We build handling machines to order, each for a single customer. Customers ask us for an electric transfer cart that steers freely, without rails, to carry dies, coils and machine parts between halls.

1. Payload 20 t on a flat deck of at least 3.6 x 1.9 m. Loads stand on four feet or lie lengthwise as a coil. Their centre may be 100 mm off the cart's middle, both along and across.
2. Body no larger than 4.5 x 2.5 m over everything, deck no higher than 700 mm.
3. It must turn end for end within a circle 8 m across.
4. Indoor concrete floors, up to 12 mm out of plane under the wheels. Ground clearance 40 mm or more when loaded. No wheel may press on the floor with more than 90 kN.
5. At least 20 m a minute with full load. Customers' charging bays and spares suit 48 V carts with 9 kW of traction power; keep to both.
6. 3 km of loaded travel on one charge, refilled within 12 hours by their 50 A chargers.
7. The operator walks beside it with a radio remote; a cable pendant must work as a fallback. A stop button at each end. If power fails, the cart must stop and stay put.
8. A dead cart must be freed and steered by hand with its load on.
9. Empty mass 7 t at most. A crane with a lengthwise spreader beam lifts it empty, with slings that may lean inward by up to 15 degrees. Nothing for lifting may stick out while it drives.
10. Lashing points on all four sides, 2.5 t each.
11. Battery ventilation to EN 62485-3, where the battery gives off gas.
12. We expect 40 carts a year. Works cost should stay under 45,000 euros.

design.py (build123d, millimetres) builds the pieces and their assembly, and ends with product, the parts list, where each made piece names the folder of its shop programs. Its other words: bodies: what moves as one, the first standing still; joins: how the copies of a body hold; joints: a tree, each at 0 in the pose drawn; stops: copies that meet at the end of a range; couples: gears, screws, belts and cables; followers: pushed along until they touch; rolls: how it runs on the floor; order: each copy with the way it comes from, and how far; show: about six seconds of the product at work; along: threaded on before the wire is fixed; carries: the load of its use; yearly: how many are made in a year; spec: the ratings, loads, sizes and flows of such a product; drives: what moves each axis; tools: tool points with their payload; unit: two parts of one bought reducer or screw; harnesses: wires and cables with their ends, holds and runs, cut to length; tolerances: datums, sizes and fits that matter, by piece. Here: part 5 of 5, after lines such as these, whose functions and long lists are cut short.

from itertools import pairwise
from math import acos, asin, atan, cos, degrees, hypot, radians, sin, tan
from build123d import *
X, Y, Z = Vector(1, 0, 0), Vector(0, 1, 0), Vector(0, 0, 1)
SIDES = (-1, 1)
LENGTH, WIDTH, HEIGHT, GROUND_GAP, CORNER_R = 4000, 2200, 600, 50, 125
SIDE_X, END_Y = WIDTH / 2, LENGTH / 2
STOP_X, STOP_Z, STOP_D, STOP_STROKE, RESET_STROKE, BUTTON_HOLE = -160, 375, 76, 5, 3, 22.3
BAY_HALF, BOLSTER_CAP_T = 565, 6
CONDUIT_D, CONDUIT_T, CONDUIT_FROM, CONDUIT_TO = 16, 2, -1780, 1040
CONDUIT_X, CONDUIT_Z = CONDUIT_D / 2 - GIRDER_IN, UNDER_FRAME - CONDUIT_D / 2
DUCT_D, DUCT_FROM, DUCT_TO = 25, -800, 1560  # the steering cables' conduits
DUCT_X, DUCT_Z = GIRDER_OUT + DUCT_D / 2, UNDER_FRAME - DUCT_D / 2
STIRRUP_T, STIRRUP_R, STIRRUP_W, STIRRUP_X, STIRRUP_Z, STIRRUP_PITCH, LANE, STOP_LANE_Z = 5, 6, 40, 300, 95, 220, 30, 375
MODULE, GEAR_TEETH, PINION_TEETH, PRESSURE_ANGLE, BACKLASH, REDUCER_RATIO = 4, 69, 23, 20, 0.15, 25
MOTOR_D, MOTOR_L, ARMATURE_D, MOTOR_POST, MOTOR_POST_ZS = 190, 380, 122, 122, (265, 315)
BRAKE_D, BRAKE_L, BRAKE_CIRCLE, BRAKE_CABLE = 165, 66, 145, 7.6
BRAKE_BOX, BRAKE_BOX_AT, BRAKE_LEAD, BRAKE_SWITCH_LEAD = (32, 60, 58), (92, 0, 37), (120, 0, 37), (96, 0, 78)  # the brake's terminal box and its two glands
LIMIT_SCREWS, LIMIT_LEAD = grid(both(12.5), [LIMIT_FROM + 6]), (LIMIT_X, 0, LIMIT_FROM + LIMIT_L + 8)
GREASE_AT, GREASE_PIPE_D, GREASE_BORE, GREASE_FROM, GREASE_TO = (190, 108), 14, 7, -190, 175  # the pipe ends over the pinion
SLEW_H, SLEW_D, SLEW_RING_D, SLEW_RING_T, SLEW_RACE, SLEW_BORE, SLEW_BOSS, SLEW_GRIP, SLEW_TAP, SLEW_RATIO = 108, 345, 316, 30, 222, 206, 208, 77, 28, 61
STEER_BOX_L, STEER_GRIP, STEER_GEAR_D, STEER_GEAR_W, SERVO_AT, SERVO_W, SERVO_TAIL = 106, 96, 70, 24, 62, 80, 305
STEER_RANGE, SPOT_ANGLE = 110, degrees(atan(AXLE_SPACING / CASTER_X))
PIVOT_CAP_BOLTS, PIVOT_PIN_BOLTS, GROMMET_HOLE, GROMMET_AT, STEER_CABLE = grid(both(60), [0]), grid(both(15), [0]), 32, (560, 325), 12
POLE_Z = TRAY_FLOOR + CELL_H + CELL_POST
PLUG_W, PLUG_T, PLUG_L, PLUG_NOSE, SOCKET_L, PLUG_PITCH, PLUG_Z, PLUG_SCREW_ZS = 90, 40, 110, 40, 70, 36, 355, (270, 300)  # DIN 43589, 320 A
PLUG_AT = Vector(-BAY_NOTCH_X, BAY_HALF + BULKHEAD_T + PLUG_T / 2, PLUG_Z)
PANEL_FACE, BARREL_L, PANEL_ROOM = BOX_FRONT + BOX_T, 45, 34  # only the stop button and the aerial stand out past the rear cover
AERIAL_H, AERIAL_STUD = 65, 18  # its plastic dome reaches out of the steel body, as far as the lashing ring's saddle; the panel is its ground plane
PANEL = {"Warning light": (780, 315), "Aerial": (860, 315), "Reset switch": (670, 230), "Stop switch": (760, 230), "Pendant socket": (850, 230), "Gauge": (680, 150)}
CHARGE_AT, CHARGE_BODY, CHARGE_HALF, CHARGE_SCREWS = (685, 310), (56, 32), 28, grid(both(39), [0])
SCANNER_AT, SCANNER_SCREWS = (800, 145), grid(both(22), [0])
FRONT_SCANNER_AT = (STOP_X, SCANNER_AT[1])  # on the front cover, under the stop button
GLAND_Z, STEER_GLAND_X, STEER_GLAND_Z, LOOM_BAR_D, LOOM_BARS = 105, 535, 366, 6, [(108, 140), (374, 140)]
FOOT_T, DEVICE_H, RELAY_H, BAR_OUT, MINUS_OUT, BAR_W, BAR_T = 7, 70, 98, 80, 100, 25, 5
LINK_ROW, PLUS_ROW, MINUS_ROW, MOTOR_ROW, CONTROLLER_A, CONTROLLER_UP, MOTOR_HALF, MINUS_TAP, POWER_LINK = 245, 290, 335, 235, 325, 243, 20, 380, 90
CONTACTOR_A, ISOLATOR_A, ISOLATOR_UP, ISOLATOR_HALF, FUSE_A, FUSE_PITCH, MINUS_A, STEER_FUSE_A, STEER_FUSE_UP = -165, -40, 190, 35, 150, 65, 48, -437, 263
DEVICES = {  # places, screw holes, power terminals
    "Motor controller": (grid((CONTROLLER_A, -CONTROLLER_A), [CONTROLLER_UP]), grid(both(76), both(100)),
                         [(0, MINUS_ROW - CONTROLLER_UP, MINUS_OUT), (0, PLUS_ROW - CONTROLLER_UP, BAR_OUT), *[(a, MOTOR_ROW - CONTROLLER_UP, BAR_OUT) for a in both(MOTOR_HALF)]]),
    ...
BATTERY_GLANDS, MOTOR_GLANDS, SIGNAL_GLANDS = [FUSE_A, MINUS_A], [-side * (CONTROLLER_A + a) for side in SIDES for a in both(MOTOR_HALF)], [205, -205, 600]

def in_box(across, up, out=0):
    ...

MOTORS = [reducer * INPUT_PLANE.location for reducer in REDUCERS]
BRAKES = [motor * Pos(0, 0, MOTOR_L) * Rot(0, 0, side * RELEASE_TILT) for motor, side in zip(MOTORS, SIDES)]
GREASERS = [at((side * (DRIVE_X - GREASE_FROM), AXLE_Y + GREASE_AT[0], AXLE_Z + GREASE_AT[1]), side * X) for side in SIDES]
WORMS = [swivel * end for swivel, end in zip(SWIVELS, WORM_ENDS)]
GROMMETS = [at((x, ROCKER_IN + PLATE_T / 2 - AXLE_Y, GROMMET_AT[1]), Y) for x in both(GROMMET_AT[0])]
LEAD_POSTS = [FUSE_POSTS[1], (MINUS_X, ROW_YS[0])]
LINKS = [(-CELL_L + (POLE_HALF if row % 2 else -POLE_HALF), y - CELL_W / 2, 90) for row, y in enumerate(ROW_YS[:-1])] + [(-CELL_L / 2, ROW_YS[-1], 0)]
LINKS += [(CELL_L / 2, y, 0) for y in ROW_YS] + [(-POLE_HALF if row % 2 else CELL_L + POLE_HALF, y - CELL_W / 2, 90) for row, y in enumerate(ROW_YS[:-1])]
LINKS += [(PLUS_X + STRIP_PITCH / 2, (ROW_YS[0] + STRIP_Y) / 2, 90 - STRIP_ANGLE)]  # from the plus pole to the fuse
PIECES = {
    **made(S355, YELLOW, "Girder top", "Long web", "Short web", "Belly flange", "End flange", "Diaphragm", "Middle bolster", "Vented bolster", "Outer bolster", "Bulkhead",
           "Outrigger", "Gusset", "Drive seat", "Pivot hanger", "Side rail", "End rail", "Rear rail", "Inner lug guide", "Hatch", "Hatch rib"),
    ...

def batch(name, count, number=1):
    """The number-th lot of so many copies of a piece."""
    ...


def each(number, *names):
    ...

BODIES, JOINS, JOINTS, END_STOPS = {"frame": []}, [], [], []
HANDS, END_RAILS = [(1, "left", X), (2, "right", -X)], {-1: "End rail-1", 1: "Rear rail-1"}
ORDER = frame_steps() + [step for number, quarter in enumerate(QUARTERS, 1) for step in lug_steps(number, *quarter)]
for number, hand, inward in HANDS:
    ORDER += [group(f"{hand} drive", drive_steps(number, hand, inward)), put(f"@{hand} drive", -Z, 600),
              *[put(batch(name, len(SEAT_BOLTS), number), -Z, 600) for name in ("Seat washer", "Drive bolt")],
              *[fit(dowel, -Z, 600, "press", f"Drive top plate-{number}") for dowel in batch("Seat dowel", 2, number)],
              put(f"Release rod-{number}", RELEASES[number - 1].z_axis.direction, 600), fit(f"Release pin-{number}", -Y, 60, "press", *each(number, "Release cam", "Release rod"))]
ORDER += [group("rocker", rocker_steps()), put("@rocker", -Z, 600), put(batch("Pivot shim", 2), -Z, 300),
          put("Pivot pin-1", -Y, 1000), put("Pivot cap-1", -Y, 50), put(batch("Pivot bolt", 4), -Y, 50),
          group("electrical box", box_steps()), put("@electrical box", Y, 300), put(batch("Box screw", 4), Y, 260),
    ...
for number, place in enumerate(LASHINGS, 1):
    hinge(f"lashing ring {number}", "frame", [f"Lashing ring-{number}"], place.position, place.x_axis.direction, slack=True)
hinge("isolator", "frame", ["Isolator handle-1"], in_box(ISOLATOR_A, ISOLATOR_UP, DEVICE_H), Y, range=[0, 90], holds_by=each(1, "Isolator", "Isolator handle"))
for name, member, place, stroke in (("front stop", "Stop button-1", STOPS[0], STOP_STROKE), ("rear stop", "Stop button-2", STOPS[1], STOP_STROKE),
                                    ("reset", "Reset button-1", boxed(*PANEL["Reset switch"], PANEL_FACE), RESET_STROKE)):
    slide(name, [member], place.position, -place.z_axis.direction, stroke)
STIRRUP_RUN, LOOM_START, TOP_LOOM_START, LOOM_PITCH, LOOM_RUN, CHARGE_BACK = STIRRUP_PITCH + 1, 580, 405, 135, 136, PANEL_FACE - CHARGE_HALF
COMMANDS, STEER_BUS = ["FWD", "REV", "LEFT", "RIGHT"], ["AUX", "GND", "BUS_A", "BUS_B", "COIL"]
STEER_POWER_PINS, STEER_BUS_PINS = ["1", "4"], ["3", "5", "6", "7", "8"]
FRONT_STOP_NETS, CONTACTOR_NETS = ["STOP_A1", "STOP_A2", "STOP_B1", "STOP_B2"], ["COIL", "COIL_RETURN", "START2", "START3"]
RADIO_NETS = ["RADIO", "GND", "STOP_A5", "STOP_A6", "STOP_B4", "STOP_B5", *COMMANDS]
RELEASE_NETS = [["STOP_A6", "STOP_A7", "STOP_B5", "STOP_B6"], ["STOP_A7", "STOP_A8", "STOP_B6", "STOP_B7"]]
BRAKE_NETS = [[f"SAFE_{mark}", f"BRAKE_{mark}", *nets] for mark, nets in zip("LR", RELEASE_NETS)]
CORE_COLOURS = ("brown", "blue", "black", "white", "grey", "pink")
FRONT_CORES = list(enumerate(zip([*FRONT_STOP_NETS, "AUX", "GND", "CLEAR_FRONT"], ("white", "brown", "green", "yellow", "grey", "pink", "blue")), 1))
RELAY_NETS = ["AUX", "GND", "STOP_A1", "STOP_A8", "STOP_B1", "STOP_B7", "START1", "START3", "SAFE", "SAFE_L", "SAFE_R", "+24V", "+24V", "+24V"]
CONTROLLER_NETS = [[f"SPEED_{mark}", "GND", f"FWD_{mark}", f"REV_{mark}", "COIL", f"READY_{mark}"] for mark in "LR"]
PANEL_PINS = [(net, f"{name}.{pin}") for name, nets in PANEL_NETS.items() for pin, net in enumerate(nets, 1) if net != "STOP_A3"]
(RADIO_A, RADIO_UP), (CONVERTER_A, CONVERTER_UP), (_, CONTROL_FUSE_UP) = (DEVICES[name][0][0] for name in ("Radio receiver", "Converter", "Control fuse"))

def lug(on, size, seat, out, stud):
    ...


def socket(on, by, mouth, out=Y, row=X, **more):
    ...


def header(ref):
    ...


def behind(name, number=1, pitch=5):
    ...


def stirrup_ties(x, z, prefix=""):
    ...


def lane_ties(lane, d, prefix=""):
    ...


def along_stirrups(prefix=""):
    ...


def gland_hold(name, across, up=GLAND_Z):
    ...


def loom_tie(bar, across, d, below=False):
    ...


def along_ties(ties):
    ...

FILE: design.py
def colour(net):
    return {"AUX": "orange", "RADIO": "orange", "+24V": "orange", "GND": "blue", "COIL": "violet", "SAFE": "violet", "STOP": "yellow", "FWD": "green", "REV": "grey"}.get(net.split("_")[0], "white")


def control_wires(nets, start, end, skip=0):
    """From pin skip + 1 of one plug onward to pin 1 onward of another."""
    amps = {"COIL": 0.5, "COIL_RETURN": 0.5, "SAFE": 0.6, "SAFE_L": 2.1, "SAFE_R": 2.1, "+24V": 2.1}
    return [[net, f"{start}.{skip + pin}", f"{end}.{pin}", f"AWG{18 if amps.get(net, 0) > 0.5 else 22} {colour(net)}", amps.get(net, 0.1)] for pin, net in enumerate(nets, 1)]


def wrapped(*via):
    return {"via": via, "cover": "grey spiral"}


def harness(name, ends, holds, runs, **conductors):
    return {"name": name, "after": "@front cover", "ends": ends, "holds": holds, "runs": runs, **conductors}


def battery_leads(pole, net, jacket, n, on, row, out, rise, drop, tail):
    """From the pole to the battery's half of the connector, and from the cart's half to the box."""
    across, (x, y), contact = BATTERY_GLANDS[n - 1], LEAD_POSTS[n - 1], PLUG_AT + X * (SIDES[n - 1] * PLUG_PITCH / 2)
    size, crimp = f"70 mm2 silicone {jacket}", {"amps": 320, "mm2": 70}
    return [harness(f"Battery {pole}", {"pole": lug(f"Pole bolt-{2 * len(LINKS) + n}", 10, [x, y, POLE_Z], Y, Z),
                                        "socket": socket("Battery socket-1", "ferrule", contact + Z * SOCKET_L, Z, **crimp)}, {},
                    [["pole", rise, [(x + contact.X) / 2, BAY_HALF - 20, POLE_Z], [contact.X, contact.Y, POLE_Z - 55], "socket"]], wires=[[net, "pole.1", "socket.1", size, 220]]),
            harness(f"Main {pole}", {"plug": socket("Battery plug-1", "ferrule", contact - Z * PLUG_L, -Z, **crimp), "box": lug(on, 8, in_box(across, row, out), -Z, Y)},
                    {**lane_ties(round(x / LANE), 13.3), "gland": gland_hold(f"Battery gland-{n}", across)},
                    [["plug", drop, [contact.X, contact.Y + 40, 150], [x, 900, 108], *along_stirrups(), 132, "gland", tail,
                      in_box(across, GLAND_Z, 10), in_box(across, GLAND_Z + 22, out - 20), in_box(across, GLAND_Z + 80, out + 6), "box"]],
                    wires=[[net, "plug.1", "box.1", size, 220]])]


def motor_lead(n, hand, k):
    """Lead k, 0 or 1, of motor n."""
    side, across = SIDES[n - 1], MOTOR_GLANDS[2 * n - 2 + k]
    post, lane = (MOTORS[n - 1] * Pos(MOTOR_POST, 0, MOTOR_POST_ZS[1 - k])).position, side * (7 + k)
    return harness(f"{hand.title()} motor A{k + 1}", {"motor": lug(f"Motor stator-{n}", 8, post, -Z, -side * X), "box": lug(f"Motor controller-{n}", 8, in_box(across, MOTOR_ROW, BAR_OUT), -Z, Y)},
                   {**lane_ties(lane, 10.1), "gland": gland_hold(f"Motor gland-{2 * n - 1 + k}", across)},
                   [["motor", (350, 275)[k], post + Vector(-side * 20, 15, -65), [lane * LANE + side * 15, post.Y + 100, 102], *along_stirrups(), 180, "gland", 220,
                     in_box(across, GLAND_Z, 10), in_box(across, GLAND_Z + 22, BAR_OUT - 20), in_box(across, GLAND_Z + 80, BAR_OUT + 4), "box"]],
                   wires=[[f"M{n}A{k + 1}", "motor.1", "box.1", "35 mm2 silicone orange", 110]])


def box_loom():
    ends = {"supply": header("J1"), "drives": header("J4"), "brakes": header("J5"), "gauge": behind("Gauge"),
            "converter": socket("Converter-1", "pluggable 5.08 6", in_box(CONVERTER_A, CONVERTER_UP - 55, 50)),
            "fuse": socket("Control fuse-1", "spade 6.3", in_box(CONTACTOR_A - 12, CONTROL_FUSE_UP, 30)),
            "minus": lug("Terminal bolt-8", 8, in_box(STEER_FUSE_A, MINUS_ROW, MINUS_OUT + BAR_T), X, Y),
            "coil": socket("Contactor-1", "Mini-Fit 2x2", in_box(CONTACTOR_A, LINK_ROW - 42, DEVICE_H))}
    holds = {name: loom_tie(1, LOOM_START - k * LOOM_PITCH, d) for k, (name, d) in enumerate(zip("abcdefgh", (7, 17, 17, 14, 14, 14, 9, 9)))}
    runs = [wrapped("gauge", 150, *along_ties(holds), 225, "converter"), ["converter", 195, "minus"],
            ["supply", 190, "b"], wrapped("drives", 215, "b"), ["brakes", 195, "b"], ["f", 155, "coil"], ["fuse", 135, "g"]]
    wires = [["+48V", "fuse.1", "converter.1", "1 mm2 red", 3], ["B-", "minus.1", "converter.2", "1 mm2 black", 3],
             ["+48V", "converter.3", "gauge.1", "0.75 mm2 red", 0.1], ["B-", "converter.4", "gauge.2", "0.75 mm2 black", 0.1],
             ["VIN", "converter.5", "supply.1", "1 mm2 orange", 5.5], ["GND", "converter.6", "supply.2", "1 mm2 blue", 5.5], *control_wires(CONTACTOR_NETS, "drives", "coil", 12)]
    cables = []
    for (n, hand, inward), nets in zip(HANDS, BRAKE_NETS):
        across, lane, brake = SIGNAL_GLANDS[n - 1], 6 * SIDES[n - 1], BRAKES[n - 1] * Pos(BRAKE_LEAD)
        ends[hand] = socket(f"Motor controller-{n}", "Mini-Fit 2x3", in_box(inward.X * (CONTROLLER_A + 50), 170, DEVICE_H), keyed="by the length of their branches")
        ends[f"{hand}_brake"] = socket(f"Brake magnet-{n}", "ferrule", brake.position, brake.x_axis.direction, brake.y_axis.direction, pitch=3)
        holds |= {**lane_ties(lane, BRAKE_CABLE, hand + "_"), f"{hand}_gland": gland_hold(f"Brake gland-{n}", across)}
        runs += [wrapped("bg"[n - 1], (125, 195)[n - 1], hand),
                 [f"{hand}_brake", 450, [lane * LANE, 950, 130], *along_stirrups(hand + "_"), 140, f"{hand}_gland", 230, in_box(across, GLAND_Z, 30), "cf"[n - 1]]]
        wires += control_wires(CONTROLLER_NETS[n - 1], "drives", hand, 6 * n - 6)
        cables += [{"kind": "6x0.75 cable", "d": BRAKE_CABLE, "from": "brakes", "to": f"{hand}_brake",
                    "cores": [[net, str(len(nets) * (n - 1) + pin), str(pin), core, 0.1 if "STOP" in net else 2.1] for pin, (net, core) in enumerate(zip(nets, CORE_COLOURS), 1)]}]
    return harness("Box loom", ends, holds, runs, wires=wires, cables=cables)


def release_lead(n, hand):
    brake = BRAKES[n - 1]
    return harness(f"{hand.title()} release lead", {"switch": socket(f"Release switch-{n}", "lead", (brake * Pos(LIMIT_LEAD)).position, -Y, pitch=2),
                                                    "brake": socket(f"Brake magnet-{n}", "ferrule", (brake * Pos(BRAKE_SWITCH_LEAD)).position, -Y, pitch=3)},
                   {}, [["switch", 300, "brake"]], after=f"Switch screw-{2 * n}",
                   cables=[{"kind": "4x0.5 cable", "d": 5.6, "from": "switch", "to": "brake",
                            "cores": [[net, str(pin), str(pin), core, 0.1] for pin, (net, core) in enumerate(zip(RELEASE_NETS[n - 1], CORE_COLOURS), 1)]}])


def top_loom():
    ends = {"safety": header("J8"), "steering": {**header("J9"), "keyed": "by the length of its branch"},
            "relay": socket("Safety relay-1", "pluggable 3.81 14", in_box(*DEVICES["Safety relay"][0][0], RELAY_H), row=Z),
            "fuses": socket("Steering fuse box-1", "ferrule", in_box(STEER_FUSE_A, STEER_FUSE_UP - 45, DEVICE_H), row=Z, pitch=8)}
    holds = {name: loom_tie(2, TOP_LOOM_START - k * LOOM_PITCH, 14.5, below=True) for k, name in enumerate("abcdefg")}
    runs = [wrapped("safety", 175, *along_ties(holds), 270, "relay"), wrapped("steering", 175, "a"), wrapped("g", 250, in_box(-480, 320, 135), in_box(-460, 240, 120), "fuses")]
    wires, cables = control_wires(RELAY_NETS, "safety", "relay"), []
    for n, hand, inward in HANDS:
        across, motor, grommet, front, rear, gland, strip = inward.X * STEER_GLAND_X, *(f"{hand}_{word}" for word in ("motor", "grommet", "front", "rear", "gland", "strip"))
        power = [(f"STEER_{hand[0].upper()}", "6", "red"), ("B-", "7", "black")]
        ends[motor] = socket(f"Steering motor-{n}", "M23 8", (WORMS[n - 1] * Pos(SERVO_TAIL, 0, SERVO_AT)).position, exit=-Z, fitted_in_place=True)
        ends[strip] = {"by": "strip", "at": in_box(across, STEER_GLAND_Z, 5), "along": Y}
        holds |= {grommet: {"by": f"Grommet-{n}", "at": GROMMETS[n - 1].position, "along": Y}, gland: gland_hold(f"Steering gland-{n}", across, STEER_GLAND_Z),
                  **{name: {"by": bush, "at": [-inward.X * DUCT_X, y, DUCT_Z], "along": Y} for name, bush, y in zip((front, rear), batch("Large conduit bush", 2, n), (DUCT_FROM, DUCT_TO))}}
        runs += [[motor, 205, grommet, 325, front], {"via": [front, DUCT_TO - DUCT_FROM + 1, rear], "in": f"Steering conduit-{n}"},
                 [rear, 212, gland, 39, strip], wrapped(strip, 215, "ag"[n - 1])]
        wires += control_wires(STEER_BUS, "steering", strip, len(STEER_BUS) * (n - 1))
        wires += [[net, f"fuses.{2 * n - 1 + k}", f"{strip}.{pin}", f"4 mm2 silicone {jacket}", 23] for k, (net, pin, jacket) in enumerate(power)]
        cables += [{"kind": "hybrid servo cable, 2x4 and 5x0.34 with a twisted pair", "d": STEER_CABLE, "from": strip, "to": motor,
                    "cores": [[net, str(pin), pole, f"{colour(net)} 0.34 mm2", 0.1] for pin, (net, pole) in enumerate(zip(STEER_BUS, STEER_BUS_PINS), 1)]
                             + [[net, pin, pole, f"{jacket} 4 mm2", 23] for (net, pin, jacket), pole in zip(power, STEER_POWER_PINS)]}]
    return harness("Top loom", ends, holds, runs, wires=wires, cables=cables)


def panel_loom():
    branches = {"stop": (behind("Stop switch", 2, pitch=4), 150),
                "pilot": (socket("Charge socket-1", "ferrule", in_box(CHARGE_AT[0], CHARGE_AT[1] - 10, CHARGE_BACK), -Y, pitch=5), 135),
                "reset": (behind("Reset switch"), 70), "light": (behind("Warning light"), 200),
                "sensor": (socket("Laser sensor-1", "JST PA 3", in_box(*SCANNER_AT, PANEL_FACE - 18), -Y, Z), 225),
                "pendant": (socket("Pendant socket-1", "Micro-Fit 2x6", in_box(*PANEL["Pendant socket"], PANEL_FACE - BARREL_L), -Y, Z), 250)}
    return harness("Panel loom", {"board": header("J2"), **{name: end for name, (end, _) in branches.items()}}, {"fan": {"at": in_box(655, 228, 65), "along": X}},
                   [wrapped("board", 95, "fan"), *[{"via": ["fan", length, name], "cover": "grey sleeve"} for name, (_, length) in branches.items()]],
                   wires=[[net, start, end, f"AWG22 {colour(net)}", 0.15] for net, start, end in
                          [("STOP_A3", "stop.2", "pilot.1"), *[(net, f"board.{pin}", to) for pin, (net, to) in enumerate(PANEL_PINS, 1)]]])


def charge_lead(name, net, jacket, side, on, seat, tie, way):
    return harness(name, {"socket": socket("Charge socket-1", "ferrule", in_box(CHARGE_AT[0] + side * 14, CHARGE_AT[1] + 4, CHARGE_BACK), -Y), "lug": lug(on, 8, seat, -X, Y)},
                   {"tie": tie}, [["socket", *way, "lug"]], wires=[[net, "socket.1", "lug.1", f"16 mm2 {jacket}", 50]])


HARNESSES = [
    *battery_leads("plus", "B+", "red", 1, "Fuse box-1", LINK_ROW, BAR_OUT, 230, 650, 220),
    *battery_leads("minus", "B-", "black", 2, "Terminal bolt-7", MINUS_ROW, MINUS_OUT + BAR_T, 300, 650, 340),
    *[motor_lead(n, hand, k) for n, hand, _ in HANDS for k in (0, 1)],
    charge_lead("Charge plus", "CHARGE", "red", 1, "Fuse box-1", in_box(FUSE_A + FUSE_PITCH, LINK_ROW, BAR_OUT), loom_tie(2, 560, 7),
                [210, in_box(660, 360, 85), "tie", 390, in_box(420, 275, 105), in_box(300, 260, 95)]),
    charge_lead("Charge minus", "B-", "black", -1, "Terminal bolt-9", in_box(MINUS_TAP, MINUS_ROW, MINUS_OUT + BAR_T), loom_tie(2, 520, 7, below=True),
                [190, in_box(635, 325, 105), "tie", 145]),
    harness("Control feed", {"tap": socket("Isolator-1", "spade 6.3", in_box(ISOLATOR_A - ISOLATOR_HALF, ISOLATOR_UP - 15, DEVICE_H)),
                             "fuse": socket("Control fuse-1", "spade 6.3", in_box(CONTACTOR_A + 12, CONTROL_FUSE_UP, 30))}, {}, [["tap", 115, "fuse"]],
            wires=[["SWITCHED", "tap.1", "fuse.1", "2.5 mm2 red", 3]]),
    box_loom(),
    *[release_lead(n, hand) for n, hand, _ in HANDS],
    top_loom(),
    panel_loom(),
    harness("Radio cable", {"board": header("J3"), "radio": socket("Radio receiver-1", "Micro-Fit 2x5", in_box(RADIO_A - 50, RADIO_UP, 20), X, Z)}, {}, [["board", 120, "radio"]],
            wires=control_wires(RADIO_NETS, "board", "radio")),
    harness("Aerial lead", {"radio": socket("Radio receiver-1", "SMA", in_box(RADIO_A + 50, RADIO_UP + 20, 20), -X, Z),
                            "aerial": socket("Aerial-1", "lead", in_box(*PANEL["Aerial"], PANEL_FACE - AERIAL_STUD), -Y)}, {}, [["radio", 165, "aerial"]],
            cables=[{"kind": "coax", "d": 2.8, "from": "radio", "to": "aerial"}]),
    harness("Front cable", {"board": header("J6"), "stop": socket("Stop switch-1", "ferrule", [STOP_X, BARREL_L - END_Y, STOP_Z], pitch=4),
                            "sensor": socket("Laser sensor-2", "JST PA 3", [FRONT_SCANNER_AT[0], 18 - END_Y, FRONT_SCANNER_AT[1]], fitted_in_place=True),
                            "strip": {"by": "strip", "at": [CONDUIT_X, CONDUIT_FROM - 60, CONDUIT_Z], "along": Y}},
            {"gland": gland_hold("Signal gland-1", SIGNAL_GLANDS[2]), **stirrup_ties((STIRRUP_T + 5.6) / 2 + 0.3 - STIRRUP_X, STOP_LANE_Z)},
            [*[{"via": [name, length, "strip"], "cover": "grey sleeve"} for name, length in (("stop", 235), ("sensor", 380))],
             {"via": ["strip", 3035, *[[CONDUIT_X, y, CONDUIT_Z] for y in range(CONDUIT_FROM - 20, CONDUIT_TO + 21, 130)], "tie1"], "in": "Conduit-1"},
             [*along_stirrups(), 500, [-350, 1700, 350], [-560, 1700, 150], "gland", 225, in_box(SIGNAL_GLANDS[2], GLAND_Z, 10), in_box(SIGNAL_GLANDS[2], 160, 70), "board"]],
            wires=[[net, f"strip.{pin}", f"stop.{pin}" if pin <= len(FRONT_STOP_NETS) else f"sensor.{pin - len(FRONT_STOP_NETS)}", f"AWG22 {core}", 0.15]
                   for pin, (net, core) in FRONT_CORES],
            cables=[{"kind": "7x0.34 cable", "d": 5.6, "from": "board", "to": "strip",
                     "cores": [[net, str(pin), str(pin), core, 0.15] for pin, (net, core) in FRONT_CORES]}]),
]

PAYLOAD_KG, RUN = 20000, 1300

product = {
    "name": "Trackless battery transfer cart, 20 t",
    "yearly": 40,
    "pieces": PIECES,
    "bodies": BODIES,
    "joins": JOINS,
    "joints": JOINTS,
    "stops": END_STOPS,
    "couples": [couple for n, hand, _ in HANDS for couple in (
        {"follows": f"{hand} pinion", "drive": f"{hand} drive wheel", "ratio": -GEAR_TEETH / PINION_TEETH, "between": each(n, "Pinion", "Wheel gear")},
        {"follows": f"{hand} rotor", "drive": f"{hand} pinion", "ratio": REDUCER_RATIO * SIDES[n - 1], "between": each(n, "Reducer input", "Reducer output"), "unit": True},
        {"follows": f"{hand} worm", "drive": f"{hand} swivel", "ratio": SLEW_RATIO, "between": each(n, "Slewing worm", "Slewing ring"), "unit": True})],
    "followers": [{"joint": f"{hand} release switch", "between": each(n, "Switch plunger", "Release cam"), "toward": -1} for n, hand, _ in HANDS],
    "drives": [drive for n, hand, _ in HANDS for drive in (
        {"joint": f"{hand} drive wheel", "by": each(n, "Motor stator", "Motor rotor"), "rated": 1840, "peak": 3680, "speed": 120, "brake": True},
        {"joint": f"{hand} swivel", "by": each(n, "Steering motor", "Steering shaft"), "rated": 2870, "peak": 5740, "speed": 7.4})],
    "tools": [{"on": "Hatch-1", "at": [0, 0, HEIGHT], "payload_kg": PAYLOAD_KG}],
    "rolls": {"along": -Y, "wheels": [[f"{hand} {kind} wheel", f"Polyurethane tread-{n + shift}"] for kind, shift in (("drive", 0), ("caster", 2)) for n, hand, _ in HANDS]},
    "carries": [{"on": [*batch("Deck end plate", 2), *batch("Deck middle plate", 2), "Hatch-1"], "newtons": PAYLOAD_KG * 9.81}],
    # With the drive units bolted up and their axles in line, the seats are drilled through the top plates' dowel holes, and both are reamed from below
    # Each gear is bolted to its bare core, which is drilled through it; both are reamed and marked as a pair, and parted again for the bearings
    "tolerances": {"together": [["Drive seat", "Drive top plate"], ["Wheel core", "Wheel gear"]]},
    "harnesses": HARNESSES,
    "order": ORDER,
    "show": [{"move": {"reset": RESET_STROKE}, "seconds": 0.2},
             {"move": {"reset": 0}, "seconds": 0.2},
             {"move": {"roll": RUN}, "seconds": 3.2},
             {"move": {"left swivel": SPOT_ANGLE, "right swivel": -SPOT_ANGLE}, "seconds": 1},
             {"move": {"left swivel": 0, "right swivel": 0}, "seconds": 1},
             {"move": {"roll": 0}, "seconds": 3.2},
             {"move": {"front stop": STOP_STROKE}, "seconds": 0.5}],
    "spec": {"grams": 6200000, "volts": 48, "watts": 9000,
             "flows": [{"of": "grease", "in": (pipe * Pos(0, 0, -12)).position, "out": (pipe * Pos(0, 0, GREASE_FROM - GREASE_TO + 2)).position, "bore": 6} for pipe in GREASERS]},
}
